**Background**

We build service machines in small series and sell them through dealers to banks, clinics and showrooms. Dealers ask for a wheeled reception robot with a screen on its chest, two arms that gesture and a head that turns and nods. It greets visitors, answers questions, shows information and leads people to a desk. It works among the public, including children. Dealers' technicians service it on site.

**Goals**

- Stand ready for 7 hours on one charge, at 24 V and a mean draw of 48 W.
- Lead visitors at 0.7 m/s or more.
- Drive over 5 mm sills and up and down 1:12 ramps.
- Stop within 0.3 m of full speed when the stop button is pressed, and hold on a ramp.
- Gesture with empty hands. A blocked arm may press with no more than 15 N at the hand.
- Let a technician reach battery, fuses and drives with hand tools, leaving the upper body in place.

**Constraints**

- 100 robots a year.
- No more than 1,650 mm high, 650 mm wide and 600 mm long with the arms down; no more than 50 kg.
- The touch surface reaches no higher than 1,220 mm, for wheelchair users.
- On a level floor it stays standing under a 30 N push at 1.2 m.
- An 80 N pull on a hand must not break an arm.
- Moving joints must not trap a child's finger.
- It charges on our existing dock: two sprung contacts 30 mm apart that meet the robot 13 mm above the floor, and an infrared beacon at 135 mm.
- Indoors, dry, hard floors, including polished stone.
- A dealer price near €12,000 leaves about €6,000 for parts and assembly, and €15,000 for all tooling.

**Design reasoning**

**What the brief loads**

I plan on 42 kg, or 412 N, with the centre of mass about 0.4 m up. Three cases size the robot:

- The push: 30 N × 1.2 m = 36 N m at the floor.
- The ramp: 412 / 12 = 34 N, plus about 8 N of rolling drag.
- The pulled hand: 80 N at 0.45 m from the shoulder = 36 N m.

**The main choices**

| Question | Taken | Weighed | Why it loses |
|---|---|---|---|
| Standing on uneven floors | Body on five casters, drive wheels on sprung rockers | Drive wheels fixed to the chassis | At the foot of a 1:12 ramp they hang 6.4 mm clear |
| | | Body on the drive wheels, casters sprung | 6 mm of give at 135 mm from the axle rocks the crown by 67 mm |
| Carrying the upper body | One steel column, shells hung on it | Load-bearing shell | Every service opening would open the structure |
| Large shells | Vacuum-formed ABS | Injection moulding | Moulds for the 647 mm skirt halves alone would pass the tooling budget |
| Shoulder drive | Geared stepper, belt and slip clutch | The elbow's servo, fitted directly | Rated 1 N m; the arm needs 1.9 |

**Wheels that follow the floor**

Each 150 mm wheel trails 54 mm behind a 12 mm pivot shaft, and a spring 48 mm ahead of the pivot presses it down. The spring gives 8 N/mm × 7 mm = 56 N, which is 50 N at the wheel. With the drive's own weight that makes about 85 N. A swing of 8° either way lets the wheel rise 7.3 mm and drop 7.7 mm.

Each motor passes a 30:1 gearhead. At 100 rpm the robot does 0.79 m/s. The ramp asks 42 N × 0.075 m / 2 = 1.6 N m of each wheel, against 4.5 N m rated.

Spring-applied brakes close without current: 0.08 N m × 30 / 0.075 m = 32 N a wheel. Together they hold the ramp's 34 N and, once closed, stop the robot in 0.20 m. Braking forwards also lightens the wheels, to about 55 N each, so the full 32 N needs a grip of 0.6. At a grip of 0.4 the stop takes 0.26 m. The front drop sensors look 35° down and meet the floor 340 mm ahead of the casters.

**A stiff spine in a narrow waist**

The chassis plate is 6.35 mm steel, which keeps weight low. Four posts lift an aluminium deck, and on it stands a 40 × 40 × 5 mm steel tube. The robot begins to tip at about 50 N of pull at shoulder height, so the tube's foot sees 50 N × 0.96 m = 48 N m, or 8 MPa. Stiffness decides instead. The 6.35 mm deck lets the shoulders move about 3 mm under that pull; 4.76 mm sheet would let them move 2.4 times as far. Aluminium formers and a shoulder beam keep the upper frame light.

**Arms that give way**

| Axis | Needs | Has |
|---|---|---|
| Shoulder | 9.3 N × 0.2 m = 1.9 N m | 3 N m rated, slips at 3.3 |
| Elbow | 4.9 N × 0.13 m = 0.6 N m | 1 N m rated, slips at 1.5 |
| Head turn | Inertia and friction only | 1.9 N m rated, after 2:1 gears |
| Head nod | 12 N × 0.1 m × sin 15° = 0.3 N m | 1 N m rated |

In the shoulder, disc springs press two linings on a loose pulley: 2 × 0.3 × 480 N × 11.5 mm = 3.3 N m. That is 7.3 N at the hand of a straight arm. The stepper stands beside the axis. In line, it would close the hollow shaft that carries the elbow's lead.

The 80 N pull bypasses the clutch at the end of travel. The stop plate then presses one 6 mm dowel with 36 N m / 23.4 mm = 1.5 kN, 3.8 mm out of the housing: about 280 MPa, so the dowels are hardened. Sideways, the two 6002 bearings, 22.9 mm apart, take 1.6 kN each, against a static rating near 2.8 kN. At the elbow, the 30 mm bushes stand 36 mm apart and see about 5 MPa.

**Screen and head**

The 310 × 174 mm glass leans back 24° with its centre at 1,108 mm, so its top edge is at 1,188 mm. The head turns on a spindle with a 12 mm bore for its wires, which is why its servo stands aside and drives through gears.

**Making a hundred a year**

| Pieces | Material | Process, and what it asks |
|---|---|---|
| Body, base and head shells, bumper rim | ABS | Vacuum formed, routed, painted; shells in front and back halves, so that each leaves its mould; 3.5° draft on the body |
| Arm shells, front knee trim, ribs, hatch, duct | PA12 | Powder printed; no tools, so bosses and curved seats are free |
| Hands | Resin | Printed, painted |
| Chassis plate, rockers, caster brackets | Mild steel S235 | Laser cut; brackets bent |
| Column | Mild steel S235 | Sawn tube, drilled, welded to a cut foot |
| Deck, formers, shoulder beam, screen brackets | Aluminium 5052-H32 | Laser cut, bent where needed |
| Shoulder housings, elbow cheeks | Aluminium 6061-T6 | Milled; the housings' bearing seats to H7 |
| Shoulder shafts | Steel C45 | Turned, flats milled |
| Shoulder stop plates | Wear steel 450 HB | Laser cut, hole broached |
| Neck gear and pinion | Brass C360, steel C45 | Turned and hobbed |

Formed shells vary, so for body and head the frame is the bonding jig. Printed ribs are screwed to it first, then the shell is bonded onto them, and every screw finds its hole.

**Bought parts, power and wires**

Motors, servos, casters, bearings, belts, sensors, computers, the bumper's foam strip and the 14 inch display are bought. The 24 V, 15 Ah pack holds 360 Wh. The stop button drops relays that put two open contacts in series before every motor; the computers run on.

The trunk climbs the column through windows in the formers. Elbow leads pass the shoulder shafts. The screen's cables are tied to the frame before the chest goes on. Two fixed contacts under the chassis plate suit the dock's sprung ones.

**Building it and opening it**

Casters, rockers and battery tray go on the chassis plate; then posts, deck, column, battery and base wiring; then rim and base cover. The frame is filled from the bottom up, shoulders and neck arrive as bench-built units, and arms and head follow. The order of the shells is chest front, screen, chest back, skirt.

Four screws free the back of the base cover, for battery, main fuse and wheel drivers. Eight free the skirt, for the chassis board and its fuses. With the base cover off, one screw releases a drive wheel.

**Check against the brief**

The model that follows doesn't yet have the wrist that is asked for here. The wrist holds up its release, and so do the bumper and the points left open below.

| Target | Verdict |
|---|---|
| 7 h at 48 W | Met by a new pack: 360 / 48 = 7.5 h. Aged below 336 Wh it falls short, so a larger pack or its date of change has to be settled. With driving and gesturing, about 5 h by estimate |
| 0.7 m/s | Met on the level: 0.79 m/s. Missed down a ramp: only 0.4 m/s, so that it stops in time; the buyer has yet to be asked |
| 5 mm sill | Wheel travel is enough at 7.3 mm; the casters' climb is to be tested |
| 1:12 ramp | Wheel travel is enough both ways. In reverse the casters swing round, and the foot of the ramp asks 7.0 mm of drop. Rockers that swing 7° would leave the wheels hanging 0.2 mm clear for a moment; 8° gives at least 54 mm × sin 8° = 7.5 mm. The springs are nearly slack there, so grip at the foot is to be tested both ways, and longer, softer springs fitted if the wheels slip |
| Stop in 0.3 m, hold on a ramp | On the level 0.20 to 0.26 m by calculation once the brakes have closed, to be tested on polished stone. The longer stop leaves them 0.04 m / 0.79 m/s = 0.05 s to close, which their data must confirm. Down a 1:12 ramp full speed would take 0.4 m or more, so the controller must keep to 0.4 m/s there, and slow to it before each ramp, which the dealer marks on its map. The brakes hold there, 64 N against 34. At 0.4 m/s and a grip of 0.4 the brakes give 49 N, and 3.4 J / (49 − 34) N = 0.23 m. At a grip of 0.35 they give 45 N and it takes 0.31 m, which is too far: unless a test on a ramp shows more grip, the speed there must drop to 0.35 m/s, for 2.6 J / 11 N = 0.24 m |
| 15 N at the hand | Not shown yet, as the worst case leaves only 1 N. With the arm straight it is 7.3 N, or (3.3 + 1.9) N m / 0.45 m = 12 N when it comes down under its own weight. The worst case is the elbow bent to its stop and the arm coming down: (3.3 + 1.5) N m / 0.34 m = 14 N, where a clutch set to 4.2 N m would let it press with 17 N. This is to be measured at the hand, as the arm's weight is an estimate; if it presses harder, the arm must be made lighter. The low setting calls for resetting sooner: after 0.5 mm of wear the clutch passes 2.1 N m, and the arm needs 1.9 |
| Service with hand tools | Met for battery, main fuse, the chassis board's fuses and wheel drivers. Fuses on the upper circuit board could be changed only with screen and chest front off, so electronic ones stand there, which reset when the main switch is turned off and on. Those of the servos trip at 2 A, above the 2 × 0.7 A = 1.4 A that each pair draws, and that of the eye lights at 0.3 A. Whether the servos' starting current trips them is to be tested. Changing a wheel or its motor with the upper body in place is to be tested; the motors' ends stand 10 mm apart, so neither draws inward off its rocker, and a way out has to be found |
| Size | Met: 1,500 high, 628 wide, 552 long, with the bumper's soft edge |
| 50 kg | Met by estimate: 42 kg |
| Touch surface under 1,220 mm | Met: 1,188 mm |
| 30 N push at 1.2 m | Forwards 412 N × 0.141 m = 58 N m holds it, less about 10 for lean; sideways the casters give 412 N × 0.114 m = 47 N m. The push asks 36; to be tested |
| 80 N on a hand | Missed. That the arm stays whole is to be tested, but a level pull of that size on a raised arm tips the robot first. The wrist must let the hand go unbroken at 25 N, pulled across the wrist as well as along it: with the elbow bent the hand rises to 1.4 m, and the robot sees 25 N × 1.4 m = 35 N m; the hand may then come off in play. The catch has to be worked out and tried: a plain magnet that lets go at 25 N along the 26 mm wrist would tip off at 25 N × 13 mm / 74 mm = 4 N across it, pulled at the knuckles |
| Children's fingers | To be tested: elbow slits are 3.9 mm, and the crook stays about 16 mm open. The gaps at shoulders, neck and screen have still to be worked out over the whole travel |
| Dock | Spacing and heights met: contacts 30 mm apart at 13 mm, receiver at 135 mm. Whether the dock's contacts still reach them past the bumper's soft edge is to be tested |
| Cost | Not shown: formed and printed shells and flat sheet parts save tooling, but parts and assembly have to be priced against €6,000, and tooling against €15,000 |

These weak spots stay open:

- Sideways, one caster lifts at roughly 30 N m, well before the robot tips, and below the push's 36. How far it then leans has to be worked out, and the casters set wider if need be.
- The bumper's rim alone would stand under 3 mm proud and sense touch only at creeping speed. So a foam strip 30 mm thick goes round it, where (650 − 568) / 2 = 41 mm is free at each side and 600 − 493 = 107 mm lengthways, front and back together. A hit at full speed still brings 42 kg × (0.79 m/s)² / 2 = 13 J; if the foam gives 20 mm, that is 650 N on average. From full speed the robot therefore relies on its distance sensors, and the force of a hit is to be tested. Before that, I must work out deeper foam, for which 48 mm of length are left, or a lower speed near people.
- The shoulders have no brake, so a raised arm sinks slowly after a stop. Its weight presses with 1.9 N m / 0.45 m = 4 N; whether it may sink is a question for the buyer.
- The elbow clutch cannot be adjusted, and after a slip the servo must find its zero again. What it passes once worn has to be calculated, or an adjusting nut added.

design.py (build123d, millimetres) builds the pieces and their assembly, and ends with product, the parts list, where each made piece names the folder of its shop programs. Part 1 of 5:

FILE: design.py
"""Wheeled reception robot with a chest screen: two drive wheels, two arms with shoulder and elbow, and a head that turns and nods."""

import functools
import math
from bisect import bisect
from contextlib import contextmanager
from itertools import accumulate

from build123d import *


LOW = (Align.CENTER, Align.CENTER, Align.MIN)
X, Y, Z = Vector(1, 0, 0), Vector(0, 1, 0), Vector(0, 0, 1)
SIDES, HANDS = (1, -1), ("left", "right")  # the robot's left (+x), then its right

# ---------------------------------------------------------------- skin
# A row is: z, half width, depth to the front, depth to the back, fullness in front and behind (2 is an ellipse), centre x, centre y, hollow in the front.
BASE_ROWS = (
    (55, 283, 163, 335, 2.15, 1.85, 0, -55, 22), (95, 279, 160, 327, 2.2, 1.85, 0, -55, 21), (145, 268, 154, 308, 2.3, 1.8, 0, -55, 18),
    (180, 256, 147, 288, 2.4, 1.8, 0, -55, 13), (196, 248, 142, 275, 2.45, 1.8, 0, -55, 11), (204, 239, 135, 264, 2.45, 1.8, 0, -55, 10),
    (207, 227, 124, 251, 2.45, 1.8, 0, -55, 9))
RIM_ROWS = (
    (18, 265, 148, 316, 2.15, 1.85, 0, -55, 22), (21, 274, 157, 325, 2.15, 1.85, 0, -55, 22), (29, 279, 162, 330, 2.15, 1.85, 0, -55, 22),
    (42, 281, 164, 332, 2.15, 1.85, 0, -55, 22), (60, 283, 166, 334, 2.15, 1.85, 0, -55, 22), (96, 286, 169, 337, 2.15, 1.85, 0, -55, 22))
BODY_ROWS = (
    (215, 251, 199, 200, 3.15, 1.65, 0, 0, 13), (290, 208, 174, 167, 3, 1.65, 0, 0, 8), (360, 170, 152, 138, 2.7, 1.7, 0, 0, 3),
    (430, 135, 129, 111, 2.45, 1.8, 0, 0, 1), (500, 108, 107, 90, 2.3, 1.95, 0, 0, 0), (580, 96, 92, 85, 2.25, 2.05, 0, 0, 0),
    (660, 105, 87, 92, 2.25, 2.1, 0, 0, 0), (740, 121, 87, 103, 2.3, 2.1, 0, 0, 0), (820, 134, 86, 111, 2.35, 2.2, 0, 0, 0),
    (880, 133, 80, 106, 2.4, 2.2, 0, 0, 0), (930, 116, 73, 96, 2.4, 2.2, 0, 0, 0), (975, 110, 72, 92, 2.45, 2.3, 0, 0, 0),
    (1040, 128, 77, 95, 2.7, 2.6, 0, 0, 0), (1110, 151, 74, 98, 3.2, 3, 0, 0, 0), (1160, 162, 64, 95, 3.6, 3.2, 0, 0, 0),
    (1189, 168, 54, 84, 3.7, 3.2, 0, 0, 0), (1206, 165, 46, 73, 3.5, 3.1, 0, 0, 0), (1217, 148, 41, 63, 3.2, 3, 0, 0, 0),
    (1225, 114, 36, 52, 3, 2.8, 0, 0, 0), (1230, 62, 29, 38, 2.6, 2.6, 0, 0, 0))
HEAD_ROWS = (
    (1266, 37, 42, 44, 2, 2, 0, 0, 0), (1283, 55, 59, 62, 2, 2, 0, 0, 0), (1313, 78, 78, 85, 2.05, 2, 0, 0, 0),
    (1352, 95, 90, 102, 2.1, 2, 0, 0, 0), (1396, 99, 94, 108, 2.05, 2, 0, 0, 0), (1440, 89, 84, 97, 2, 2, 0, 0, 0),
    (1474, 65, 60, 70, 2, 2, 0, 0, 0), (1493, 35, 33, 36, 2, 2, 0, 0, 0), (1499, 6, 6, 6, 2, 2, 0, 0, 0))
UPPER_ARM_ROWS = (  # from the shoulder seam, x outward along the shoulder axis
    (-175, 36, 37, 37, 2.1, 2.1, 68, 0, 0), (-120, 38, 40, 40, 2.1, 2.1, 59, 0, 0), (-65, 40, 42, 42, 2.2, 2.2, 49, 0, 0),
    (-20, 47, 42, 42, 2.4, 2.4, 34, 0, 0), (10, 47, 40, 40, 2.4, 2.4, 24, 0, 0), (30, 39, 29, 29, 2.4, 2.4, 15, 0, 0),
    (39, 28, 17, 17, 2.4, 2.4, 9, 0, 0), (42, 17, 7, 7, 2.2, 2.2, 5, 0, 0))
FOREARM_ROWS = (  # from the elbow axis; the front is hollowed under the ball, so that the crook stays wider than a finger
    (-200, 21, 23, 23, 2, 2, 15, 0, 0), (-160, 24, 26, 26, 2, 2, 12, 0, 0), (-110, 32, 33, 33, 2, 2, 7, 0, 0),
    (-75, 34, 31.5, 35, 2, 2, 4.5, 0, 0), (-50, 33, 22, 34, 2.5, 2, 3, 0, 0), (-32, 31, 16.5, 32, 3.5, 2, 1.5, 0, 0), (0, 30, 16, 30, 3.5, 2, 0, 0, 0))
PALM_ROWS = (  # from the wrist; the palm looks toward -x, the thumb toward -y
    (-80, 5, 28, 26, 2.6, 2.6, -1, 0, 0), (-74, 11, 35, 34, 3, 3, 0, 0, 0), (-60, 15, 37, 36, 2.8, 2.8, 1, 0, 0),
    (-38, 19, 36, 34, 2.4, 2.4, 0, 0, 0), (-16, 20, 28, 27, 2.1, 2.1, 0, 0, 0), (0, 21, 23, 23, 2, 2, 0, 0, 0))
FINGERS = ((-24, 66, 7.8), (-7.5, 73, 8), (9, 68, 7.8), (24.5, 55, 7))  # place across the palm, length, radius
FINGER_ROOT, FINGER_CURL = -62, 26
FORM_DRAFT = 3.5
SHELL_WALL, HEAD_WALL, ARM_WALL, TRIM_WALL = 3, 2.5, 2, 2
SEAM, BOND = 0.25, 0.15  # half the gap between two half shells; a glue line
RIM_TOP, BASE_TOP, HEM_Z, WAIST_Z, CHEST_TOP = 72, BASE_ROWS[-1][0], 238, 885, BODY_ROWS[-1][0]
RIM_FLANGE, RIM_GAP, RIM_FLOOR = 46, 1, RIM_ROWS[0][0] + SHELL_WALL  # the rim floats this far under the chassis plate and the cover
RIM_SECTIONS = 24
EDGE_T, EDGE_LOW, EDGE_TOP = 30, 30, 68  # the foam round the rim: its thickness, from and to
STRIP_W, STRIP_T, STRIPS = 24, 3, {"hem": (241, 560), "hip": (562, 882), "chest": (888, 1115)}  # the laps behind the side seams, from and to
DOCK_SLOT_Z, DOCK_SLOT_Y, DOCK_SLOT_D, DOCK_SLOT_H = 135, -211, 60, 2.5
BAND_TOP, BAND_LOW = ((43, 922), (78, 944), (102, 949), (150, 950)), ((52, 831), (95, 855), (125, 868), (150, 870))
V_TOP, V_LOW = ((0, 558), (22, 565), (43, 589), (70, 620), (115, 631)), ((0, 529), (24, 540), (47, 571), (74, 604), (115, 619))
GRILLE_TOP, GRILLE_LOW = ((37, 970), (54, 981), (66, 998)), ((43, 957), (72, 978), (84, 998))
SOUND_PORTS, SOUND_SLOT = [(s * 24, 963.5) for s in SIDES], (36, 3.6)  # two slots before each speaker, a quarter of its cone
BADGE_Z, BADGE_Y, BADGE_D, SONAR_D = 544, -104, 23, 14
BADGE_HOLE = SONAR_D + 4.2
DRIVER_HOLE = 10  # in the back shells, over the screws of their ribs
HATCH_Z, HATCH_W, HATCH_H, HATCH_MAGNET_X = 322, 84, 46, 35
CHEST_WINDOW = (0, 1086, 109, 112, 7.5)  # x, z, width, height, corner; it fits round the screen's brackets
CAMERA_LEAD_X, CAMERA_LEAD_Z = 56, 1215

# ---------------------------------------------------------------- stock and holes
SHIM, LIGHT, THIN, STEEL, PLATE, THICK, FOOT_T = 1.21, 1.52, 2.28, 3.04, 4.76, 6.35, 7.94
CLEAR = {3: 3.4, 4: 4.5, 5: 5.5, 6: 6.6, 8: 9}
PITCH = {3: 0.5, 4: 0.7, 5: 0.8, 6: 1, 8: 1.25}
TAP_DRILL, PIN_PLAY = {3: 2.5, 4: 3.3, 5: 4.2, 6: 5, 8: 6.8}, 0.03
CLINCH_HOLE, STANDOFF_HOLE, WAVE_WASHER = {3: 4.2, 4: 5.4, 5: 6.4}, {3: 4.2, 4: 7.1}, (4.3, 9, 0.5)

# ---------------------------------------------------------------- chassis
PLATE_Z, PLATE_INSET = RIM_FLOOR + RIM_GAP, 18  # the rim gives 6 before it meets the edge of the plate
FLOOR = PLATE_Z + THICK
PLATE_CORNER, PLATE_EDGE = 3, 0.35  # hands lift the robot by the plate: its corners are round, and its cut edges are broken on both faces
WHEEL_D, WHEEL_W, TRACK, AXLE_Y = 150, 36, 380, -10
GEARHEAD, GEARHEAD_X, GEARHEAD_PCD, GEARHEAD_OFFSET, GEARHEAD_PILOT = 80, 160, 94, 15, 34  # 80 mm (4GN) gearhead face
WHEEL_SEAT = (TRACK - WHEEL_W) / 2 - GEARHEAD_X
BRAKE_L = 20
WHEEL_ROOM, WHEEL_DRAW = 140, 39  # plate and rim are cut away, so that a wheel draws off its shaft
# The body stands on five casters. Each of the four on brackets: x, y, and the heading of its bracket's foot.
CASTERS = {f"{hand} {name}": (s * x, y, 90 - s * turn) for name, x, y, turn in (("front", 112, -145, 21), ("side", 148, 128, 200)) for s, hand in zip(SIDES, HANDS)}
REAR_CASTER, CASTER_H, CASTER_D, CASTER_TRAIL, CASTER_TOP, CASTER_HOLES, CASTER_ROOM = (0, 192), 70, 50, 18, 48, 36, 94
CASTER_AXES = [at[:2] for at in CASTERS.values()] + [REAR_CASTER]
BRACKET_CROWN, BRACKET_REACH, BRACKET_FOOT, BRACKET_BOLTS = 50, 53, 36, [(73, s * 14) for s in SIDES]
PIVOT_Y, PIVOT_H, PIVOT_D, PIVOT_L, ROCKER_SWING = -64, 23, 12, 332, 8
PIVOT_Z, PIVOT_BLOCK, PIVOT_BLOCK_X, PIVOT_BOLTS = FLOOR + PIVOT_H, (40, 20, 35), 91, [(s * 12, 0) for s in SIDES]
HUB_D, HUB_L, HUB_SPIGOT, BUSH = 20, 47.5, 18, (14, 11, 1)  # the bush: outside, length under its flange, flange
SPRING_WIRE, SPRING_D, SPRING_COILS, SPRING_FREE, SPRING_FITTED, SPRING_ARM = 2, 18, 5, 37, 30, 48  # 8 N/mm
SPRING_SEATS = [(s * (GEARHEAD_X + PLATE / 2), PIVOT_Y - SPRING_ARM) for s in SIDES]
SPRING_PEG = (13, 8)  # the head of an M8 cap screw
BRIDGE_HALF, BRIDGE_W = 52, 54
BRIDGE_BOLTS = [(s * (BRIDGE_HALF + 13), y) for s in SIDES for y in (-15, 15)]
BATTERY, BATTERY_Y, PAD_T, PAD_SQUEEZE = (160, 100, 95), 92, 10, 3.2  # it lifts out backward, over the rear caster and between the posts
BATTERY_PLAY = 0.4  # to the tray's flanges and to the posts, which shut the battery in
BATTERY_POSTS = [(s * (BATTERY[0] / 2 + BATTERY_PLAY + 6), 0) for s in SIDES]
DRIVER, DRIVER_ON_BRACKET = (56, 70, 30), -5
FUSE_HOLDER, FUSE_LUGS, FUSE_TAB_X = (40, 16, 18), [(s * 25, 0) for s in SIDES], 13
DOCK_Y, DOCK_PITCH, DOCK_SCREW_X, DOCK_DROP = -112, 30, 33, 6  # the springs are in the dock's own contacts
BEACON_Y = -176
BEACON_BOLTS = [(s * 10, BEACON_Y + 14) for s in SIDES]
STAYS = [(s * x, y) for s in SIDES for x, y in ((38, -193), (228, -150), (240, 101), (127, 233))]  # where they meet the cover
STAY_Z, STAY_LEAN, STAY_FOOT, STAY_SCREWS = 84, 9.5, 6, [(s * 7, -51) for s in SIDES]
MOUNT_Y, MOUNT_D, MOUNT_H, MOUNT_ROOM, MOUNT_HOLE = -32, 10, 15, 20, 23  # the rubber mount under each stay, on which the rim hangs
BUMP_SWITCHES = {"left": (186, -177), "right": (-186, -177), "rear": (0, 280), "left flank": (264, -109), "right flank": (-264, -109)}
BUMP_SWITCH, BUMP_REACH = (28, 16, 10), 22
POSTS, POST_D = [(s * x, y) for s in SIDES for x, y in ((52, -88), (92, 152))], 20
COVER_STANDOFF = 18
DECK_Z = BASE_TOP - SHELL_WALL - COVER_STANDOFF
DECK_TOP, DECK_WINDOW, GROMMET_WALL = DECK_Z + THICK, (-22, 84, 30, 10), 2  # the window's y, width, depth and corner
COVER_SCREWS = [(s * x, y) for s in SIDES for x, y in ((100, -100), (105, 30))]
COVER_OPENING, COVER_SEAM_Y = (0, 37, 126, 160, 12), 55
LIDAR_Y, LIDAR_D, LIDAR_H, LIDAR_HOLES = -128, 76, 41, 40

# ---------------------------------------------------------------- frame
BEAM_Y, COLUMN, COLUMN_WALL, COLUMN_TOP, FOOT, FOOT_BOLTS = 30, 40, 5, 1145, 110, 80
COLUMN_FRONT = BEAM_Y + PLATE
COLUMN_Y, COLUMN_BACK = COLUMN_FRONT + COLUMN / 2, COLUMN_FRONT + COLUMN
FORMERS = {"Hem": (262, -150, 148), "Hip": (815, -66, 94), "Waist": (900, -54, None)}  # underside, front flange, rear flange
FLANGE_H, FLANGE_HOLE, FRONT_SCREW_X, REAR_SCREW_X = 22, 14, {"Hem": 88, "Hip": 58, "Waist": 58}, 24
HEM_TIE, SPAR_TIE, CARRIER_TIE, SHELF_TIE = (72, 50), 36, 74, 60  # where the wiring is tied
CLIFF_TIES, BUMPER_TIE = {"front": (0, -75), "left": (88, -82), "right": (-88, -82), "rear": (62, 72)}, (78, -116)
# The cliff sensors look down through the lidar slot and meet the floor 340 or more ahead of the casters, two of them outside the wheels' tracks; a stop from full speed takes 245.
CLIFF_SENSORS = {"front": (0, -156, 180), "left": (138, -148, 202), "right": (-138, -148, 158), "rear": (0, 165, 0)}  # x and y of the lens, heading from +y
CLIFF_Z, CLIFF_DIP, CLIFF_BODY, CLIFF_HOLES, CLIFF_FEET = 244, 35, (10, 12, 20), (5, 15), [(-13, -30), (-13, -41)]
DECK_TIES, BEAM_TIES = {"wheel": (80, 20), "front": (30, -62), "middle": (0, -62)}, {"lower": (70, 1062), "inner": (30, 1110), "upper": (46, 1132)}
ANGLE_BOLTS, ANGLE_SCREWS = (18, 36), [(24, y) for y in (-12, 12)]
CHEST_POSTS = {"Lower": (1012, 92), "Upper": (1085, 96)}  # z and x of the screws that hold the back of the chest
CHASSIS_BOARD, CHASSIS_BOARD_Z, BODY_BOARD, BODY_BOARD_Z, BOARD_T, BOARD_STANDOFF = (200, 124), 372, (150, 86), 983, 1.6, 12
COMPUTER, COMPUTER_Z = (130, 70, 26), 715
NAVIGATOR, ROUTER, BOX_X, BOX_Y = (66, 104, 32), (60, 84, 26), 132, -36
COLUMN_SCREWS = {"board": (CHASSIS_BOARD_Z - 35, CHASSIS_BOARD_Z + 35), "computer": (COMPUTER_Z - 14, COMPUTER_Z + 26), "beam": (960, 1095, 1130)}
PANEL_Y, PANEL_SCREWS, SWITCH_X, REAR_SONAR_X, REAR_SONAR_Z = 112, [(s * 40, 95) for s in SIDES], 17, 64, 304
STOP_Z, STOP_HOLE = 1172, 22.3  # IEC 60947-5-1 panel hole
RELEASE_AT, RELEASE_NOSE = (-36, 1112), (15, 19)  # the button that frees the wheel brakes while it is held
SPEAKER, SPEAKER_X, SPEAKER_Y = (44, 22, 74), 25, -38

# ---------------------------------------------------------------- screen
SCREEN_AT, SCREEN_TILT, GLASS, HOUSING = (0, -123.5, 1108.5), 24, (310, 174), (338, 202)
MODULE, BEZEL_LIP, GASKET_T, TRAY_DEPTH, TRAY_FLANGE, VESA = (320, 184, 7), 1, 2, 16, 14, 75  # VESA 75
GASKET_SQUEEZE = 0.65
TRAY_FLOOR = 3.2  # the sheet stays thickest where it meets the tool first
SCREEN_BACK = MODULE[2] + TRAY_DEPTH + TRAY_FLOOR
BEZEL_SCREWS = [(s * x, v * (HOUSING[1] / 2 - 4.3)) for s in SIDES for x, v in ((150, 1), (150, -1), (50, -1))]
BAR_SCREWS = [(s * 50, HOUSING[1] / 2 - 4.3) for s in SIDES]
BAR, BAR_Y, BAR_Z, BAR_LID_X = (170, 32, 37), -83, 1224, 77
LENSES = ((-40, 13), (14, 8), (41, 13))  # x, diameter
SCREEN_FEET = (1050, 1076)
GUARD_Z, GUARD_Y, GUARD_GAP, GUARD_RELIEF = 1033, (-123.5, -70), 2, 4  # the brackets' lower flanges, which keep hands out of the chest
SCREEN = Plane(SCREEN_AT, x_dir=(1, 0, 0), z_dir=Vector(0, -1, 0).rotate(Axis.X, -SCREEN_TILT))

# ---------------------------------------------------------------- arms; "a" runs outward along the shoulder axis from the seam
SHOULDER_X, SHOULDER_Y, SHOULDER_Z, SHOULDER_TILT = 168, 6, 1160, 12
SHOULDER_RANGE, ELBOW_RANGE, ELBOW_POSE, WRIST_POSE, OVERRUN = (-20, 90), (0, 80), 8, 15, 5
UPPER_ARM, ELBOW_A, FOREARM, WRIST_A = 187, 67, 190, 14
ELBOW_BALL, CUFF_TOP, CUFF_LOW = 72, 23, -11  # the band shows between these heights from the elbow axis
ELBOW_GAP, CUFF_TILT, CUFF_D = 1.2, 6, 63  # the upper arm's mouth rises toward the front, and is bevelled down to this diameter
HOUSING_A, HOUSING_L, HOUSING_W, HOUSING_LIP, HOUSING_BOLT = -48, 34, 42, 2, (18, 15)
HOUSING_BACK = BEAM_Y - SHOULDER_Y
SHOULDER_BEARING, SHOULDER_SPACER, CAP_PCD, SENSOR_T = (15, 32, 9), 13.9, 42, 7  # 6002
STOP_PINS, STOP_PIN_D, STOP_PIN_L, STOP_PIN_OUT = [(18, s * 15) for s in SIDES], 6, 18, 7
SHAFT_END, SHAFT_D, SHAFT_BORE, SHAFT_FLAT, SHAFT_FLAT_L, SHAFT_THREAD_L = -93.2, 20, 9, 6, 45, 12
SHAFT_FLANGE, SHAFT_FLANGE_T, SHAFT_PCD, SHAFT_PILOT, ROTOR_PLAY = 38, 6, 29, 14, 0.06
SHAFT_SHOULDER = HOUSING_A + HOUSING_LIP + 2 * SHOULDER_BEARING[2] + SHOULDER_SPACER
COLLAR_L, LINING_D, LINING_T, CLUTCH_SLEEVE, CLUTCH_NUT = 2.6, 28, 1.5, (18, 16), (24, 8.6)  # GUK 15 x 1
# Three DIN 2093 C 31.5 in series, each set down from 1.85 to 1.49, give 480 N: the nut is turned until 7.3 N at the hand makes the linings slip.
# That is 3.3 N m, between the 1.9 that the arm needs and the gearhead's peak of 5; after 0.5 of wear it is still 2.1.
DISC_SPRING, DISC_SPRING_H, DISC_SPRINGS, CLUTCH_SLIP = (31.5, 16.3, 0.8), 1.49, 3, 3.3
PULLEY_D, PULLEY_W, PULLEY_TEETH, BELT_W, STEPPER_FLAT = 37.05, 19, 24, 15, 3.5  # HTD 5M
STEPPER_Y, STEPPER_Z, STEPPER_A, STEPPER_PCD, STEPPER_PILOT, STEPPER_L, STEPPER_FEET = -33, -56, -78, 35, 25, 71, (16, 14)
SERVO_HALF, HORN_HALF, HORN_PCD, SERVO_HOLES = 16, 20.5, 14, [(x, y) for x in (18, 30) for y in (-8, 8)]
SERVO_BODY = (-11, 35, 24.8)  # from, to, width
YOKE_H, YOKE_W, YOKE_HOLES = 46, 22, [(x, y) for x in (-10, 10) for y in (-6, 6)]
ELBOW_BUSH, ELBOW_BUSH_FLANGE, JOURNAL_PLAY = (30, 32, 37), 1, 0.05  # bore, outside, flange
THRUST_PLAY = 0.4  # the clutch places the forearm along the axis, and the bushes' flanges stay clear of its springs' force
KNUCKLE_R, KNUCKLE_FACE, KNUCKLE_SCREWS = 26, SERVO_HALF + STEEL, [(45, 3), (69, 3)]
ELBOW_LUG, ELBOW_OVERRUN = (20, 25, 6), 3  # from and to its radius, and its width
ELBOW_HUB, ELBOW_HUB_FLAT, ELBOW_LINING, CHEEK_WEB = 20, 8.5, (20.2, 27, 1), 1.5
# Three nested disc springs on the flat of their curve give 215 N, and the linings slip at 1.5 N m, under the servo's peak of 2.9.
ELBOW_SPRING, ELBOW_SPRINGS, ELBOW_SLIP = (31.7, 20.4, 0.35), 3, 1.5
ELBOW_HUB_L = 6.35  # faced to size, as it sets the springs' height
ELBOW_SPRING_H = ELBOW_HUB_L - 2 * ELBOW_LINING[2] - CHEEK_WEB - LIGHT - (ELBOW_SPRINGS - 1) * ELBOW_SPRING[2]
CHEEK_W, CHEEK_T, CHEEK_OUT, CHEEK_LAND = 20, 3, HORN_HALF + SHIM + ELBOW_LINING[2] + CHEEK_WEB, KNUCKLE_FACE + ELBOW_BUSH_FLANGE + THRUST_PLAY
CHEEK_IN, JOURNAL_END, JOURNAL_BORE, CHEEK_HOLE = CHEEK_OUT - CHEEK_T, SERVO_HALF + 0.5, ELBOW_LINING[1] + 0.6, ELBOW_HUB + 1
ELBOW_BLOCK, ELBOW_BLOCK_UP = (36, 14), 62  # along the arm and across it; its middle above the axis
BLOCK_SCREWS, BLOCK_DOWELS = ([(s * pitch / 2 - ELBOW_BLOCK_UP, 0) for s in SIDES] for pitch in (11, 27))
BLOCK_DOWEL, BLOCK_DOWEL_IN, BLOCK_THREAD = 4, 6.6, 9
SPAR_A, SPAR_W, SPAR_BACK = ELBOW_A - CHEEK_OUT - THICK, 40, 25
ELBOW_SLIT, LEAD_SLIT = 3.9, (-24, 44)  # no child's fingertip enters a slit under 4; the lead's ends lie so many degrees forward
SHELL_ANGLE_X, SHELL_ANGLE_SCREWS = 76, [(s * 22, 0) for s in SIDES]
UPPER_SCREWS = [(SPAR_A + 18, s * 22 - SHELL_ANGLE_X) for s in SIDES]  # a, z
FORE_SPAR_BACK, FORE_SCREWS = 18.5, [(0, -72), (4, -128)]
WRIST_D, WRIST_L, WRIST_PLAY, WRIST_RING = 26, 14, 0.4, (23, 2.5)
# The hand turns outward from thumb forward. A lug on its collar meets a rib in the forearm, so that the thumb never points at the skirt
WRIST_RANGE, WRIST_COLLAR, WRIST_LUG_D, WRIST_LUG_ARC = (0, 210), (32, 4), 37, 60
WRIST_RIB_ARC = 360 - WRIST_LUG_ARC - (WRIST_RANGE[1] - WRIST_RANGE[0])
WRIST_RIB_START = -90 - WRIST_RIB_ARC / 2

# ---------------------------------------------------------------- neck and head
HEAD_POSE, TURN_RANGE, NOD_RANGE, NOD_Z, NECK_D = 8, 45, 15, 1290, 74
NECK_BULB, NECK_BULB_Y = (83, 95), 1  # along the nod axis and round it
SHELF_Z, SHELF_FRONT, SHELF_HOLE, SHELF_BOLT_X, SHELF_RIB_X = 1186, -40, 21, 62, 38
SHELF_RELIEF = (56, 3)  # the front flange clears the steppers all along their slots: width, and depth under the rib's screws
NECK_BEARING, NECK_SPACER, NECK_HOUSING, NECK_PCD, NECK_BORE, NECK_PIN_R = (25, 37, 7), 23, (49, 46, 45), 43, 12, 20  # 6805
SPINDLE_TOP, SPINDLE_FLANGE_T, SPINDLE_PCD, SLEEVE_SCREW_Y = NOD_Z - YOKE_H, 10, 18.5, 17.5
GEAR_MODULE, GEAR_TEETH, PINION_TEETH, GEAR_W, PINION_W, BACKLASH = 1, 48, 24, 7, 8, 0.1
PAN_X = GEAR_MODULE * (GEAR_TEETH + PINION_TEETH) / 2 + 0.2  # opened for the play of the screws in the shelf
GEAR_Z, GEAR_WEB = SHELF_Z + SERVO_HALF - HORN_HALF - PINION_W, 4.5
SPINDLE_END = GEAR_Z + GEAR_WEB + 0.9  # short of the web, so that the gear always clamps the inner rings
CHEST_HOLE, PORT_DEPTH = 50, 14
CARRIER_Y, CARRIER_SCREWS, HEAD_RIB_Z = -38, (1342, 1385, 1428), (1318, 1432)
HEAD_SCREWS = {way: [(s * x, z) for z in HEAD_RIB_Z for s in SIDES] for way, x in ((-1, 28), (1, 44))}  # of the face and of the back
EYE_AT, EYE_SPLAY, EYE_BLEND, PUPIL, LENS_T = (39, -72, 1371), 18, 5, (16, 23), 2
EYE_BOARD, EYE_SCREW, CAMERA_LUGS = (36, 74), 32, [(s * 13, 0) for s in SIDES]
EAR_X, EAR_Y, EAR_Z, EAR_D, EAR_DISC_D, EAR_H, EAR_HOLE = 100, 2, 1380, 88, 64, 4, 36
EAR_CATCH = {-1: 4.6, 1: 5.2}  # from the ear's place in to the inside of the face and of the back
FOREHEAD_Z, FOREHEAD_D, CHIN_Z, MOUTH_Y, MOUTH_Z, MOUTH_D = 1455, 14, 1273, -82, 1311, 12


# ---------------------------------------------------------------- ways of building
def faired(rows, count):
    """Rows at even steps on natural splines through the given ones."""
    steps = [math.hypot(b[0] - a[0], max(abs(b[i] - a[i]) for i in (1, 2, 3))) for a, b in zip(rows, rows[1:])]
    rates = [[(v - u) / h for u, v in zip(a, b)] for a, b, h in zip(rows, rows[1:], steps)]
    slopes = [*rates, rates[-1]]
    for _ in range(30):
        for k in range(len(rows)):
            spans = [(j, other) for j, other in ((k - 1, k - 1), (k, k + 1)) if 0 <= j < len(steps)]
            slopes[k] = [sum((3 * rates[j][i] - slopes[o][i]) / steps[j] for j, o in spans) / sum(2 / steps[j] for j, _ in spans) for i in range(len(rows[0]))]
    run, out = [0, *accumulate(steps)], []
    for s in (run[-1] * i / (count - 1) for i in range(count)):
        k = min(bisect(run, s), len(steps)) - 1
        t, h = (s - run[k]) / steps[k], steps[k]
        out.append([(1 + 2 * t) * (1 - t) ** 2 * a + t * (1 - t) ** 2 * h * p + t * t * (3 - 2 * t) * b + t * t * (t - 1) * h * q
                    for a, b, p, q in zip(rows[k], rows[k + 1], slopes[k], slopes[k + 1])])
    return out


def ring(row, around, draft=0):
    """Points round one section, beginning in the middle of the back. Front and back lean in from the side seams by draft."""
    z, half, front, back, full_front, full_back, x, y, hollow = row
    points = []
    for turn in (2 * math.pi * k / around for k in range(around)):
        u, v = -math.sin(turn), math.cos(turn)
        full = full_back if v > 0 else full_front
        r = (abs(u) ** full + abs(v) ** full) ** (-1 / full)
        dip = hollow * math.exp(-(half * r * u / 75) ** 4) * (v < 0)
        deep = (back if v > 0 else front) * r * v
        points.append(Vector(x + (half - abs(deep) * math.tan(math.radians(draft))) * r * u, y + deep + dip, z))
    return points


@functools.cache
def meridians(rows, inset):
    """Lines from the bottom to the top of a skin, moved inward square to it by inset."""
    around = 48 if any(row[-1] for row in rows) else 24
    rings = [ring(row, around, FORM_DRAFT * (rows == BODY_ROWS)) for row in faired(rows, 20 * len(rows))]
    lines = []
    for i in range(around):
        outward = [(r[(i + 1) % around] - r[i - 1]).cross(rings[min(k + 1, len(rings) - 1)][i] - rings[max(k - 1, 0)][i]).normalized() for k, r in enumerate(rings)]
        lines.append([tuple(r[i] - n * inset) for r, n in zip(rings, outward)])
    return lines


def contour(rows, z, inset=0):
    """The closed outline of a skin at the height z."""
    points = []
    for line in meridians(rows, inset):
        k = min(max(bisect(line, z, key=lambda p: p[2]), 1), len(line) - 1)
        a, b = Vector(line[k - 1]), Vector(line[k])
        points.append(a + (b - a) * ((z - a.Z) / (b.Z - a.Z)))
    if rows == BODY_ROWS:  # front and back meet at the side seams
        q = len(points) // 4
        points[q], points[3 * q] = (Vector(points[i].X, 0, z) for i in (q, 3 * q))
        return Wire([Edge.make_spline(run, parameters=list(range(len(run)))) for run in (points[q:3 * q + 1], points[3 * q:] + points[:q + 1])])
    return Wire([Edge.make_spline(points, periodic=True, parameters=list(range(len(points) + 1)))])


@functools.cache
def skin(rows, inset=0, low=None, high=None, count=18):
    """The smooth solid inside a skin, from low to high, less a wall of inset."""
    lines = meridians(rows, inset)
    low, high = rows[0][0] if low is None else low, rows[-1][0] - inset if high is None else high
    heights = [sum(p[2] for p in level) / len(lines) for level in zip(*lines)]
    heights = [low, *(z for z in heights if low + 0.1 < z < high - 0.1), high]
    picks = [divmod(i * (len(heights) - 1) / (count - 1), 1) for i in range(count - 1)]
    levels = [heights[int(k)] * (1 - t) + heights[int(k) + 1] * t for k, t in picks] + [high]
    return Solid.make_loft([contour(rows, z, inset) for z in levels])


def digit(root, heading, curl_axis, length, radius, curl):
    """A finger: a tapering, gently curled rod with a round tip."""
    stations = [*((k / 10, 1 - 0.002 * k * k) for k in range(9)), (0.89, 0.82), (0.95, 0.68), (0.985, 0.45), (1, 0.2)]
    at, last, wires = Vector(root), 0, []
    for share, girth in stations:
        way = Vector(heading).normalized().rotate(Axis((0, 0, 0), curl_axis), curl * share)
        at, last = at + way * length * (share - last), share
        plane = Plane(at, x_dir=Vector(curl_axis).cross(way), z_dir=way)
        points = [plane.from_local_coords(Vector(radius * girth, 0, 0).rotate(Axis.Z, 45 * k)) for k in range(8)]
        wires.append(Wire([Edge.make_spline(points, periodic=True, parameters=list(range(9)))]))
    return Solid.make_loft(wires)


def spot(at, way=(0, 0, 1), x=None):
    """The place at a point whose z looks along way."""
    way = Vector(way).normalized()
    return Plane(at, x_dir=x or (Vector(0, 1, 0) if abs(way.Y) < 0.5 else Vector(0, 0, 1)).cross(way), z_dir=way).location


def half(way):
    """All that lies in front of (-1) or behind (1) the side seams."""
    return Solid.make_box(1000, 500, 2200, Plane((-500, SEAM if way > 0 else -500 - SEAM, -400)))


def rod(at, way, d, length):
    return Solid.make_cylinder(d / 2, length, Plane(spot(at, way)))


def sector(at, d, height, start, arc):
    """A slice of an upright rod, from start degrees past +x."""
    return Solid.make_cylinder(d / 2, height, Plane(spot(at, Z, X.rotate(Axis.Z, start))), arc)


def both_sides(points):
    """A line given for +x, run from -x to +x."""
    return [(-x, y) for x, y in points[::-1] if x] + list(points)


def round_about(pcd, count=4, start=45):
    return [(pcd / 2 * math.cos(t), pcd / 2 * math.sin(t)) for t in (math.radians(start + 360 * k / count) for k in range(count))]


def corners(w, h, x=0, y=0):
    return [(x + i * w / 2, y + j * h / 2) for i in SIDES for j in SIDES]


def board_holes(size, x=0, y=0):
    return [(x + i * (size[0] / 2 - 5), y + j * (size[1] / 2 - 5)) for i in (-1, 0, 1) for j in SIDES]


def shoulder(side):
    return Pos(side * SHOULDER_X, SHOULDER_Y, SHOULDER_Z) * Rot(0, side * SHOULDER_TILT, 0)


def on_beam(a, z, side):
    """x and z of a point of the shoulder drive."""
    p = (shoulder(side) * Pos(side * a, 0, z)).position
    return p.X, p.Z


def eye(side):
    return Plane(Pos(side * EYE_AT[0], *EYE_AT[1:]) * Rot(0, 0, side * EYE_SPLAY) * Rot(90, 0, 0))


def bending(t):
    """The inner radius and the k factor of a bend; plate from 6 thick takes a wider one."""
    return (t, 0.38) if t < 6 else (9, 0.43)


def allowance(t):
    radius, k = bending(t)
    return math.pi / 2 * (radius + k * t)


def unfolded(t, *legs):
    """The flat length of legs that are measured to the outside of the bends between them."""
    return sum(legs) - (len(legs) - 1) * (2 * (bending(t)[0] + t) - allowance(t))


def bend(t, heading, *legs, up=1):
    """A square bend at the end of the legs: the heading of its flange, its line's distance from the origin, and its sense."""
    return heading, unfolded(t, *legs) - bending(t)[0] - t + allowance(t) / 2, up


def folded(sketch, t, bends=()):
    """A sheet piece from its blank; the outermost bends come first."""
    with BuildPart() as sheet:
        extrude(sketch, t, dir=(0, 0, 1))
        for heading, distance, up in bends:
            out = Vector(1, 0, 0).rotate(Axis.Z, heading)
            start, end = (Plane(out * (distance + s * allowance(t) / 2), z_dir=out) for s in (-1, 1))
            axis = Axis(start.origin + (0, 0, t * (up > 0) + up * bending(t)[0]), out.cross(Vector(0, 0, up)))
            flange = split(sheet.part, end, Keep.TOP, mode=Mode.PRIVATE)
            split(bisect_by=start, keep=Keep.BOTTOM)
            revolve(sheet.faces().filter_by(start).group_by(Axis((0, 0, 0), out))[-1], axis, 90)
            add(flange.translate(out * -allowance(t)).rotate(axis, 90))
    return sheet.part


def turned(profile):
    """A round piece about z, from its half section (radius, z)."""
    with BuildPart() as piece:
        with BuildSketch(Plane.XZ):
            Polygon(*profile, align=None)
        revolve(axis=Axis.Z)
    return piece.part


def tube_profile(bore, outside, length, edge=0.3):
    i, o = bore / 2, outside / 2
    return [(i + edge, 0), (o - edge, 0), (o, edge), (o, length - edge), (o - edge, length), (i + edge, length), (i, length - edge), (i, edge)]


def toothed(teeth):
    """The outline of a 20 degree involute spur gear with a tooth on +x."""
    pitch = GEAR_MODULE * teeth / 2
    base, root, tip = pitch * math.cos(math.radians(20)), pitch - 1.25 * GEAR_MODULE, pitch + GEAR_MODULE
    involute = lambda r: math.tan(math.acos(min(base / r, 1))) - math.acos(min(base / r, 1))
    thick = lambda r: (math.pi * GEAR_MODULE / 2 - BACKLASH) / (2 * pitch) + involute(pitch) - involute(r)
    point = lambda r, turn: (r * math.cos(turn), r * math.sin(turn))
    radii, step = [root + (tip - root) * k / 4 for k in range(5)], 2 * math.pi / teeth
    with BuildSketch() as outline:
        with BuildLine():
            for middle in (k * step for k in range(teeth)):
                for side in SIDES:
                    Spline(*(point(r, middle + side * thick(r)) for r in radii))
                ThreePointArc(*(point(tip, middle + s * thick(tip)) for s in (-1, 0, 1)))
                ThreePointArc(*(point(root, middle + turn) for turn in (thick(root), step / 2, step - thick(root))))
        make_face()
    return outline.sketch


def handed(piece, side):
    """The left piece as it is, or its mirror image for the right."""
    if side > 0:
        return piece
    with BuildPart() as right:
        mirror(piece, Plane.YZ)
    return right.part


def plan(inset):
    """The outline of the rim on the floor, drawn in by inset."""
    _, width, front, back, *rest = RIM_ROWS[3]
    return Wire([Edge.make_spline(ring((0, width - inset, front - inset, back - inset, *rest), 48), periodic=True, parameters=list(range(49)))])


@functools.cache
def at_wall(rows, z, near):
    """The place on the chassis plate under the inside of a shell, with y looking out through the wall."""
    line = contour(rows, z, SHELL_WALL).edge()
    at = line.closest_points((*near, z))[0]
    return Plane((at.X, at.Y, FLOOR), x_dir=-line.tangent_at(at), z_dir=Z).location


def stays():
    """The back cover is screwed to its stays; the front cover, which leans less, stands just clear of its own."""
    return [at_wall(BASE_ROWS, STAY_Z, near) * Pos(0, -1 if near[1] < COVER_SEAM_Y else -SEAM) for near in STAYS]


STAY_PAD = spot((0, 0, STAY_Z - FLOOR), Y.rotate(Axis.X, STAY_LEAN))


def back_cover_screws():
    return [stay * STAY_PAD * Pos(0, 0, SEAM + SHELL_WALL) for stay in stays() if stay.position.Y > COVER_SEAM_Y]


def bump_switches():
    return [at_wall(RIM_ROWS, FLOOR + BUMP_SWITCH[2] / 2, near) * Pos(0, -BUMP_REACH - 1) for near in BUMP_SWITCHES.values()]


def on_plan(frames, points):
    """x and y of the same points of several pieces."""
    return [tuple((frame * Pos(x, y)).position)[:2] for frame in frames for x, y in points]


def rim_cuts():
    """The opening inside the rim's flange, with room for the casters to swivel and the wheels to draw off, and the mounts' holes."""
    with BuildSketch() as cuts:
        add(Face(plan(RIM_FLANGE)))
        with Locations(*CASTER_AXES):
            Circle(CASTER_ROOM / 2 + 3)
        with Locations((0, AXLE_Y)):
            RectangleRounded(TRACK + WHEEL_W + 2 * WHEEL_DRAW, WHEEL_ROOM - 14, 16)
        with Locations(*on_plan(stays(), [(0, MOUNT_Y)])):
            Circle(CLEAR[4] / 2 + 0.25)
    return cuts.sketch


def make_bumper_rim():
    with BuildPart() as rim:
        add(skin(RIM_ROWS, 0, None, RIM_TOP, RIM_SECTIONS))
        add(skin(RIM_ROWS, SHELL_WALL, RIM_FLOOR, RIM_TOP + 6, RIM_SECTIONS), mode=Mode.SUBTRACT)
        extrude(rim_cuts(), 40, dir=(0, 0, 1), mode=Mode.SUBTRACT)
    return rim.part


def make_bumper_edge():
    """A foam strip that is bonded round the rim."""
    with BuildPart() as edge:
        add(skin(RIM_ROWS, -BOND - EDGE_T, EDGE_LOW, EDGE_TOP, 12))
        add(skin(RIM_ROWS, -BOND, EDGE_LOW - 3, EDGE_TOP + 3, 12), mode=Mode.SUBTRACT)
    return edge.part


def cover_cuts(way):
    """The openings in the top of one part of the base cover."""
    with BuildSketch() as cuts:
        with Locations(COVER_OPENING[:2]):
            RectangleRounded(*COVER_OPENING[2:])
        with Locations(*[(x, y) for x, y in COVER_SCREWS if (y - COVER_SEAM_Y) * way > 0]):
            Circle(CLEAR[4] / 2 + 0.25)
        if way < 0:
            with Locations((0, LIDAR_Y)):
                Circle(LIDAR_D / 2 + 2)
    return cuts.sketch


def make_base_cover(way):
    """The back part draws off backward after four screws in its wall, so that battery, main fuse and drivers are reached with the body in place."""
    with BuildPart() as cover:
        add(skin(BASE_ROWS, 0, RIM_TOP + RIM_GAP, None, 24))
        add(skin(BASE_ROWS, SHELL_WALL, RIM_TOP - 10, None, 24), mode=Mode.SUBTRACT)
        add(Pos(0, COVER_SEAM_Y) * half(way), mode=Mode.INTERSECT)
        extrude(Plane.XY.offset(BASE_TOP - 5) * cover_cuts(way), 10, dir=(0, 0, 1), mode=Mode.SUBTRACT)
        if way < 0:
            with Locations((0, DOCK_SLOT_Y, DOCK_SLOT_Z)):  # the slit that the docking receiver looks through
                Cylinder(DOCK_SLOT_D / 2, DOCK_SLOT_H, mode=Mode.SUBTRACT)
        else:
            add([rod(Z * 2, -Z, CLEAR[5], 8).moved(at) for at in back_cover_screws()], mode=Mode.SUBTRACT)
    return cover.part


SKIRT_SECTIONS, CHEST_SECTIONS = 24, 40


def rear_screws(*formers):
    return [(s * REAR_SCREW_X, FORMERS[name][0] + FLANGE_HOLE) for name in formers for s in SIDES]


def skirt_cuts(way):
    """The openings of a skirt half, in x and z."""
    with BuildSketch() as cuts:
        if way < 0:
            with Locations((0, BADGE_Z)):
                Circle(BADGE_HOLE / 2)
        else:
            with Locations(*rear_screws("Hem", "Hip")):
                Circle(DRIVER_HOLE / 2)
            with Locations(*[(s * REAR_SONAR_X, REAR_SONAR_Z) for s in SIDES]):
                Circle(11)
            with Locations((0, HATCH_Z)):
                RectangleRounded(HATCH_W, HATCH_H, 6)
            with Locations(*[(0, COMPUTER_Z + 12 * k) for k in range(-2, 3)]):  # vents
                SlotOverall(60, 5)
    return cuts.sketch


def make_skirt(way):
    with BuildPart() as skirt:
        add(skin(BODY_ROWS, 0, HEM_Z, WAIST_Z - SEAM, SKIRT_SECTIONS))
        add(skin(BODY_ROWS, SHELL_WALL, HEM_Z - 18, WAIST_Z + 12, SKIRT_SECTIONS), mode=Mode.SUBTRACT)
        add(half(way), mode=Mode.INTERSECT)
        extrude(Plane.XZ * skirt_cuts(way), 250, dir=(0, way, 0), mode=Mode.SUBTRACT)
    return skirt.part


def chest_cuts(way):
    """The openings of a chest half, in x and z."""
    with BuildSketch() as cuts:
        if way < 0:
            with Locations(CHEST_WINDOW[:2]):
                RectangleRounded(*CHEST_WINDOW[2:])
            with Locations(*[(s * CAMERA_LEAD_X, CAMERA_LEAD_Z) for s in SIDES]):
                SlotOverall(26, 13)
            with Locations(*SOUND_PORTS):
                SlotOverall(SOUND_SLOT[0] + 2, 11)
        else:
            with Locations((0, STOP_Z)):
                Circle(22)
            with Locations(RELEASE_AT):
                Circle(RELEASE_NOSE[0] / 2 + 1.5)
            with Locations(*[(s * x, z) for z, x in CHEST_POSTS.values() for s in SIDES]):
                Circle(DRIVER_HOLE / 2)
            with Locations(*[(0, 1048 + 12 * k) for k in range(-1, 2)]):  # vents
                SlotOverall(70, 5)
    return cuts.sketch


def chest_ports():
    """Mouth and direction of the holes for the neck and the two shoulder shafts."""
    return [(Vector(0, 0, CHEST_TOP + 1), Vector(0, 0, -1))] + [(shoulder(s).position, shoulder(s).x_axis.direction * -s) for s in SIDES]


def chest_solid(way, inset, low):
    """Its top slopes away from the seam, for draft."""
    with BuildPart() as solid:
        add(skin(BODY_ROWS, inset, low, None, CHEST_SECTIONS))
        split(bisect_by=Plane((0, 0, CHEST_TOP - inset - 0.2), z_dir=Z.rotate(Axis.X, -way * FORM_DRAFT)), keep=Keep.BOTTOM)
    return solid.part


def make_chest(way):
    with BuildPart() as chest:
        add(chest_solid(way, 0, WAIST_Z + SEAM))
        add(chest_solid(way, SHELL_WALL, WAIST_Z - 12), mode=Mode.SUBTRACT)
        add(half(way), mode=Mode.INTERSECT)
        extrude(Plane.XZ * chest_cuts(way), 250, dir=(0, way, 0), mode=Mode.SUBTRACT)
        add([rod(at, along, CHEST_HOLE, PORT_DEPTH) for at, along in chest_ports()], mode=Mode.SUBTRACT)
    return chest.part


def dish(inset, spread=0):
    """The screen's back as a solid, less a wall of inset, with its flange spread wider."""
    shrink = TRAY_FLANGE + inset * math.tan(math.radians(22.5))
    flange = -MODULE[2] - SHELL_WALL + inset
    with BuildPart() as solid:
        with BuildSketch(Plane.XY.offset(flange)):
            Rectangle(HOUSING[0] + 2 * spread, HOUSING[1] + 2 * spread)
        extrude(amount=SHELL_WALL + 3 * inset)
        with BuildSketch(Plane((0, 0, flange), x_dir=(1, 0, 0), z_dir=(0, 0, -1))):
            RectangleRounded(HOUSING[0] - 2 * shrink, HOUSING[1] - 2 * shrink, 44 - shrink)
        extrude(amount=TRAY_DEPTH if inset else SCREEN_BACK + flange, taper=45)
        floor, foot = solid.faces().filter_by(Plane.XY).sort_by(Axis.Z)[:2]
        fillet(foot.inner_wires()[0].edges(), 4 + inset)
        fillet(solid.faces().sort_by(Axis.Z)[0].edges(), 8 - inset)
    return solid.part


def make_screen_back():
    with BuildPart() as back:
        add(dish(0, 2))
        add(dish(SHELL_WALL, 4), mode=Mode.SUBTRACT)
        with BuildSketch():
            RectangleRounded(*HOUSING, 5)
            Circle(13, mode=Mode.SUBTRACT)
            with Locations(*BEZEL_SCREWS, *BAR_SCREWS):
                Circle(CLEAR[3] / 2, mode=Mode.SUBTRACT)
            with Locations(*corners(VESA, VESA)):
                Circle(CLEAR[4] / 2, mode=Mode.SUBTRACT)
        extrude(amount=-40, mode=Mode.INTERSECT)
    return back.part


def make_screen_bezel():
    with BuildPart() as bezel:
        with BuildSketch(Plane.XY.offset(-MODULE[2])):
            RectangleRounded(*HOUSING, 5)
            RectangleRounded(*GLASS, 3.5, mode=Mode.SUBTRACT)
        extrude(amount=MODULE[2] + GASKET_T + BEZEL_LIP)
        with BuildSketch(Plane.XY.offset(GASKET_T - GASKET_SQUEEZE)):
            RectangleRounded(MODULE[0] + 1, MODULE[1] + 1, 3.5)
        extrude(amount=-20, mode=Mode.SUBTRACT)
        with Locations(*[(x, y, -MODULE[2]) for x, y in BEZEL_SCREWS + BAR_SCREWS]):
            Cylinder(2, 7, align=LOW, mode=Mode.SUBTRACT)
    return bezel.part


def blank_screen_gasket():
    with BuildSketch() as blank:
        RectangleRounded(*MODULE[:2], 3.5)
        RectangleRounded(*GLASS, 3.5, mode=Mode.SUBTRACT)
    return blank.sketch, GASKET_T


def make_screen_gasket():
    return folded(*blank_screen_gasket())


# ---------------------------------------------------------------- trims and ribs
def overlay(outline, way, wall=TRIM_WALL):
    """A layer that lies on the body, within an outline in x and z."""
    box = outline.bounding_box()
    with BuildPart() as layer:
        add(skin(BODY_ROWS, -wall - BOND, box.min.Y - 6, box.max.Y + 6, 12))
        add(skin(BODY_ROWS, -BOND, box.min.Y - 9, box.max.Y + 9, 12), mode=Mode.SUBTRACT)
        extrude(Plane.XZ.offset(-way * SEAM) * outline, 250, dir=(0, way, 0), mode=Mode.INTERSECT)
    return layer.part


def band_edges(way):
    return [both_sides(line if way < 0 else line[-1:]) for line in (BAND_TOP, BAND_LOW)]


def make_waist_band(way):
    top, low = band_edges(way)
    with BuildSketch() as outline:
        Polygon(*low, *top[::-1], align=None)
        if way < 0:
            fillet(outline.vertices().filter_by(lambda v: abs(v.Y - BAND_TOP[0][1]) < 1 or BAND_LOW[0][1] < v.Y < BAND_LOW[-1][1] - 1), 9)
    return overlay(outline.sketch, way)


def make_v_trim():
    with BuildSketch() as outline:
        with BuildLine():
            top, low = Spline(*both_sides(V_TOP)), Spline(*both_sides(V_LOW))
            Line(top @ 0, low @ 0)
            Line(top @ 1, low @ 1)
        make_face()
        add(skirt_cuts(-1), mode=Mode.SUBTRACT)
    return overlay(outline.sketch, -1, SHELL_WALL)

def make_back_trim():
    with BuildSketch() as outline:
        with Locations((0, (V_TOP[-1][1] + V_LOW[-1][1]) / 2 - 2)):
            Rectangle(2 * V_TOP[-1][0], V_TOP[-1][1] - V_LOW[-1][1] + 1)
    return overlay(outline.sketch, 1, SHELL_WALL)


def make_speaker_grille():
    with BuildSketch() as outline:
        Polygon(*both_sides(GRILLE_LOW), *both_sides(GRILLE_TOP)[::-1], align=None)
        with Locations(*SOUND_PORTS), GridLocations(0, SOUND_SLOT[1] + 1.8, 1, 2):
            SlotOverall(*SOUND_SLOT, mode=Mode.SUBTRACT)
    return overlay(outline.sketch, -1, SHELL_WALL)


SPEAKER_SEAL = spot((0, SPEAKER_Y - SPEAKER[1] / 2 + GASKET_SQUEEZE, FORMERS["Waist"][0] + THIN + SPEAKER[2] - 21), -Y, X)


def blank_speaker_gasket():
    with BuildSketch() as blank:
        RectangleRounded(2 * SPEAKER_X + SPEAKER[0], 42, 5)
        with Locations(*[(s * SPEAKER_X, 0) for s in SIDES]):
            RectangleRounded(SPEAKER[0] - 6, 36, 3, mode=Mode.SUBTRACT)
    return blank.sketch, GASKET_T


def make_speaker_gasket():
    return folded(*blank_speaker_gasket())


def make_speaker_duct():
    """It leads the sound from the two cones to the grille."""
    with BuildPart() as duct:
        extrude(SPEAKER_SEAL * Pos(0, 0, GASKET_T) * blank_speaker_gasket()[0], 40, dir=(0, -1, 0))
        add(chest_solid(-1, SHELL_WALL + BOND, WAIST_Z), mode=Mode.INTERSECT)
    return duct.part


@functools.cache
def make_seam_strip(name, side=1):
    """It is bonded behind the edge of a front shell, and the back shell closes over its free half."""
    if side < 0:
        return handed(make_seam_strip(name, 1), side)
    rows, y, (low, high) = (BODY_ROWS, 0, STRIPS[name]) if name in STRIPS else (BASE_ROWS, COVER_SEAM_Y, (RIM_TOP + 4, BASE_TOP))
    layer = lambda inset, past: skin(rows, SHELL_WALL + inset, low - past, high + past if name in STRIPS else None, 24)
    with BuildPart() as strip:
        with Locations((COVER_OPENING[2] / 2 + 3, y, low)):
            Box(300, STRIP_W, high - low, align=(Align.MIN, Align.CENTER, Align.MIN))
        add(layer(BOND, 3), mode=Mode.INTERSECT)
        add(layer(BOND + STRIP_T, 6), mode=Mode.SUBTRACT)
    return strip.part


def make_cover_stay():
    """It stands on the chassis plate behind the cover's lower edge, and carries one of the rim's rubber mounts."""
    seat, pad = RIM_FLOOR + MOUNT_H - FLOOR, Plane(STAY_PAD)
    edge = lambda up: tuple(pad.origin + Z.rotate(Axis.X, STAY_LEAN) * up)[1:]
    with BuildPart() as stay:
        with BuildSketch(Plane.YZ):
            Polygon((-58, 0), (-19, 0), (-19, seat + 4), (-44, seat + 4), (-44, STAY_FOOT), (-58, STAY_FOOT), align=None)
        extrude(amount=13, both=True)
        with BuildSketch(Plane.YZ):
            Polygon((-44, seat + 4), (-19, seat + 4), (-19, 30), edge(-7), edge(7), (-15, edge(7)[1]), align=None)
        extrude(amount=6, both=True)
        add([rod((0, MOUNT_Y, 0), Z, MOUNT_ROOM, seat), rod((0, MOUNT_Y, seat), Z, 5, 8), rod(pad.origin, -pad.z_dir, 5, 8)], mode=Mode.SUBTRACT)
        add([rod((x, y, 0), Z, CLEAR[4] + 0.3, STAY_FOOT) for x, y in STAY_SCREWS], mode=Mode.SUBTRACT)
    return stay.part


def make_service_hatch():
    with BuildSketch() as outline:
        with Locations((0, HATCH_Z)):
            RectangleRounded(HATCH_W + 12, HATCH_H + 12, 10)
        with Locations((-SWITCH_X, HATCH_Z - HATCH_H / 2 - 6)):  # for a fingertip and the charger's cord
            SlotOverall(26, 11, rotation=90, mode=Mode.SUBTRACT)
        with Locations((SWITCH_X, HATCH_Z)):  # a finger reaches the main switch through this
            Circle(11, mode=Mode.SUBTRACT)
    with BuildPart() as hatch:
        seats = [(s * HATCH_MAGNET_X, PANEL_Y + 0.3, HATCH_Z) for s in SIDES]
        add([rod(at, (0, 1, 0), 12, 80) for at in seats])
        add(skin(BODY_ROWS, -1, HATCH_Z - 20, HATCH_Z + 20, 6), mode=Mode.INTERSECT)
        add(overlay(outline.sketch, 1))
        add([rod(at, (0, 1, 0), 8.2, 2.7) for at in seats], mode=Mode.SUBTRACT)
    return hatch.part


RIBS = {  # z, the face that meets the frame, x of the screws, the bar's inner face, front or rear
    **{f"{name} front rib": (z + FLANGE_HOLE, front, FRONT_SCREW_X[name], front, -1) for name, (z, front, _) in FORMERS.items()},
    **{f"{name} rear rib": (z + FLANGE_HOLE, rear, REAR_SCREW_X, rear, 1) for name, (z, _, rear) in FORMERS.items() if rear},
    "Collar rib": (SHELF_Z - SHELF_HOLE, SHELF_FRONT, SHELF_RIB_X, SHELF_FRONT - 10, -1),
    **{f"{name} back rib": (z, COLUMN_FRONT, x, None, 1) for name, (z, x) in CHEST_POSTS.items()},
    **{name: (z, CARRIER_Y - THIN, HEAD_SCREWS[-1][0][0], bar, -1) for name, z, bar in zip(("Chin rib", "Brow rib"), HEAD_RIB_Z, (-60, -66))},
    **{name: (z, CARRIER_Y, HEAD_SCREWS[1][0][0], None, 1) for name, z in zip(("Nape rib", "Crown rib"), HEAD_RIB_Z)}}
RIB_SEAT, RIB_SPANS = 5, {"Hem rear rib": 120, "Hip rear rib": 120}  # these two run on past their screws, and end blunt where they are still 3.5 thick


def make_rib(name):
    """A bar that is bonded into a shell and screwed to the frame: with inserts in front, with counterbores behind."""
    z, face, x, bar, way = RIBS[name]
    rows, wall = (HEAD_ROWS, HEAD_WALL) if z > CHIN_Z else (BODY_ROWS, SHELL_WALL)
    with BuildPart() as rib:
        with BuildSketch(Plane.XZ.offset(-(bar or min(face, COLUMN_FRONT) + 4))):
            with Locations((0, z)):
                RectangleRounded(RIB_SPANS.get(name, 2 * x + 20), 16, 3)
        extrude(amount=-way * 150)
        if not bar:  # an arch over the column
            add(skin(rows, wall + 6, z - 14, z + 14, 6), mode=Mode.SUBTRACT)
        add([rod((s * x, face, z), (0, way, 0), 14, 150) for s in SIDES])
        add(skin(rows, wall + BOND, z - 16, z + 16, 6), mode=Mode.INTERSECT)
        if name == "Chin rib":
            add(mouth(wall + 0.5), mode=Mode.SUBTRACT)
        if way < 0:
            add([rod((s * x, face, z), (0, way, 0), 5, 8) for s in SIDES], mode=Mode.SUBTRACT)
        else:
            add([rod((s * x, face, z), (0, way, 0), CLEAR[4] + 0.3, 150) for s in SIDES], mode=Mode.SUBTRACT)
            add([rod((s * x, face + RIB_SEAT, z), (0, way, 0), 9, 150) for s in SIDES], mode=Mode.SUBTRACT)
    return rib.part


def make_camera_bar():
    """In the screen's own coordinates; it stands upright on the tilted housing."""
    front = Plane(SCREEN.location.inverse() * spot((0, BAR_Y, BAR_Z), (0, -1, 0)))
    flange = -MODULE[2] - SHELL_WALL
    with BuildPart() as bar:
        with BuildSketch(front):
            RectangleRounded(BAR[0], BAR[2], 6)
        extrude(amount=-BAR[1])
        fillet(bar.faces().sort_by(Axis(front.origin, front.z_dir))[-1].edges(), 2.5)
        with BuildSketch(Plane.YZ):  # the foot, and the tongue behind the housing
            top = HOUSING[1] / 2 + 0.2
            Polygon((top, 0), (top, flange), (top - 9, flange), (top - 9, flange - 2), (top + 11.5, flange - 2), (top + 6, 0), align=None)
        extrude(amount=BAR[0] / 2 - 7, both=True)
        with BuildSketch(front.offset(-2)):
            RectangleRounded(BAR[0] - 4, BAR[2] - 4, 4)
            with Locations(*[(s * (BAR_LID_X + 4), 0) for s in SIDES]):
                SlotOverall(17, 9, mode=Mode.SUBTRACT)
        extrude(amount=-BAR[1], mode=Mode.SUBTRACT)
        with BuildSketch(front):
            for x, d in LENSES:
                with Locations((x, 0)):
                    Circle(d / 2 + 0.3)
        extrude(amount=-3, mode=Mode.SUBTRACT)
        with BuildSketch(front.offset(-BAR[1])):
            with Locations(*[(s * BAR_LID_X, 0) for s in SIDES]):
                Circle(2)
        extrude(amount=8, mode=Mode.SUBTRACT)
        add([rod((x, y, flange), (0, 0, -1), CLEAR[3] + 0.2, 2) for x, y in BAR_SCREWS], mode=Mode.SUBTRACT)
        for x in (-60, -20, 20, 60):  # sound ports of the microphones
            add(rod(front.from_local_coords((x, BAR[2] / 2 - 3, 4 - BAR[1])), front.y_dir, 1.5, 5), mode=Mode.SUBTRACT)
    return bar.part


CAMERA_SCREWS, MICROPHONE_SCREWS = [(s * 30, -3) for s in SIDES], [(s * 40, 12) for s in SIDES]
BAR_LID_T = 2


def blank_camera_lid():
    with BuildSketch() as blank:
        RectangleRounded(BAR[0], BAR[2], 6)
        with Locations(*[(s * BAR_LID_X, 0) for s in SIDES], *CAMERA_SCREWS, *MICROPHONE_SCREWS):
            Circle(CLEAR[3] / 2, mode=Mode.SUBTRACT)
        with Locations(*[(s * CAMERA_LEAD_X, -BAR[2] / 2) for s in SIDES]):
            RectangleRounded(20, 40, 3, mode=Mode.SUBTRACT)
    return blank.sketch, BAR_LID_T


def make_camera_lid():
    return folded(*blank_camera_lid())
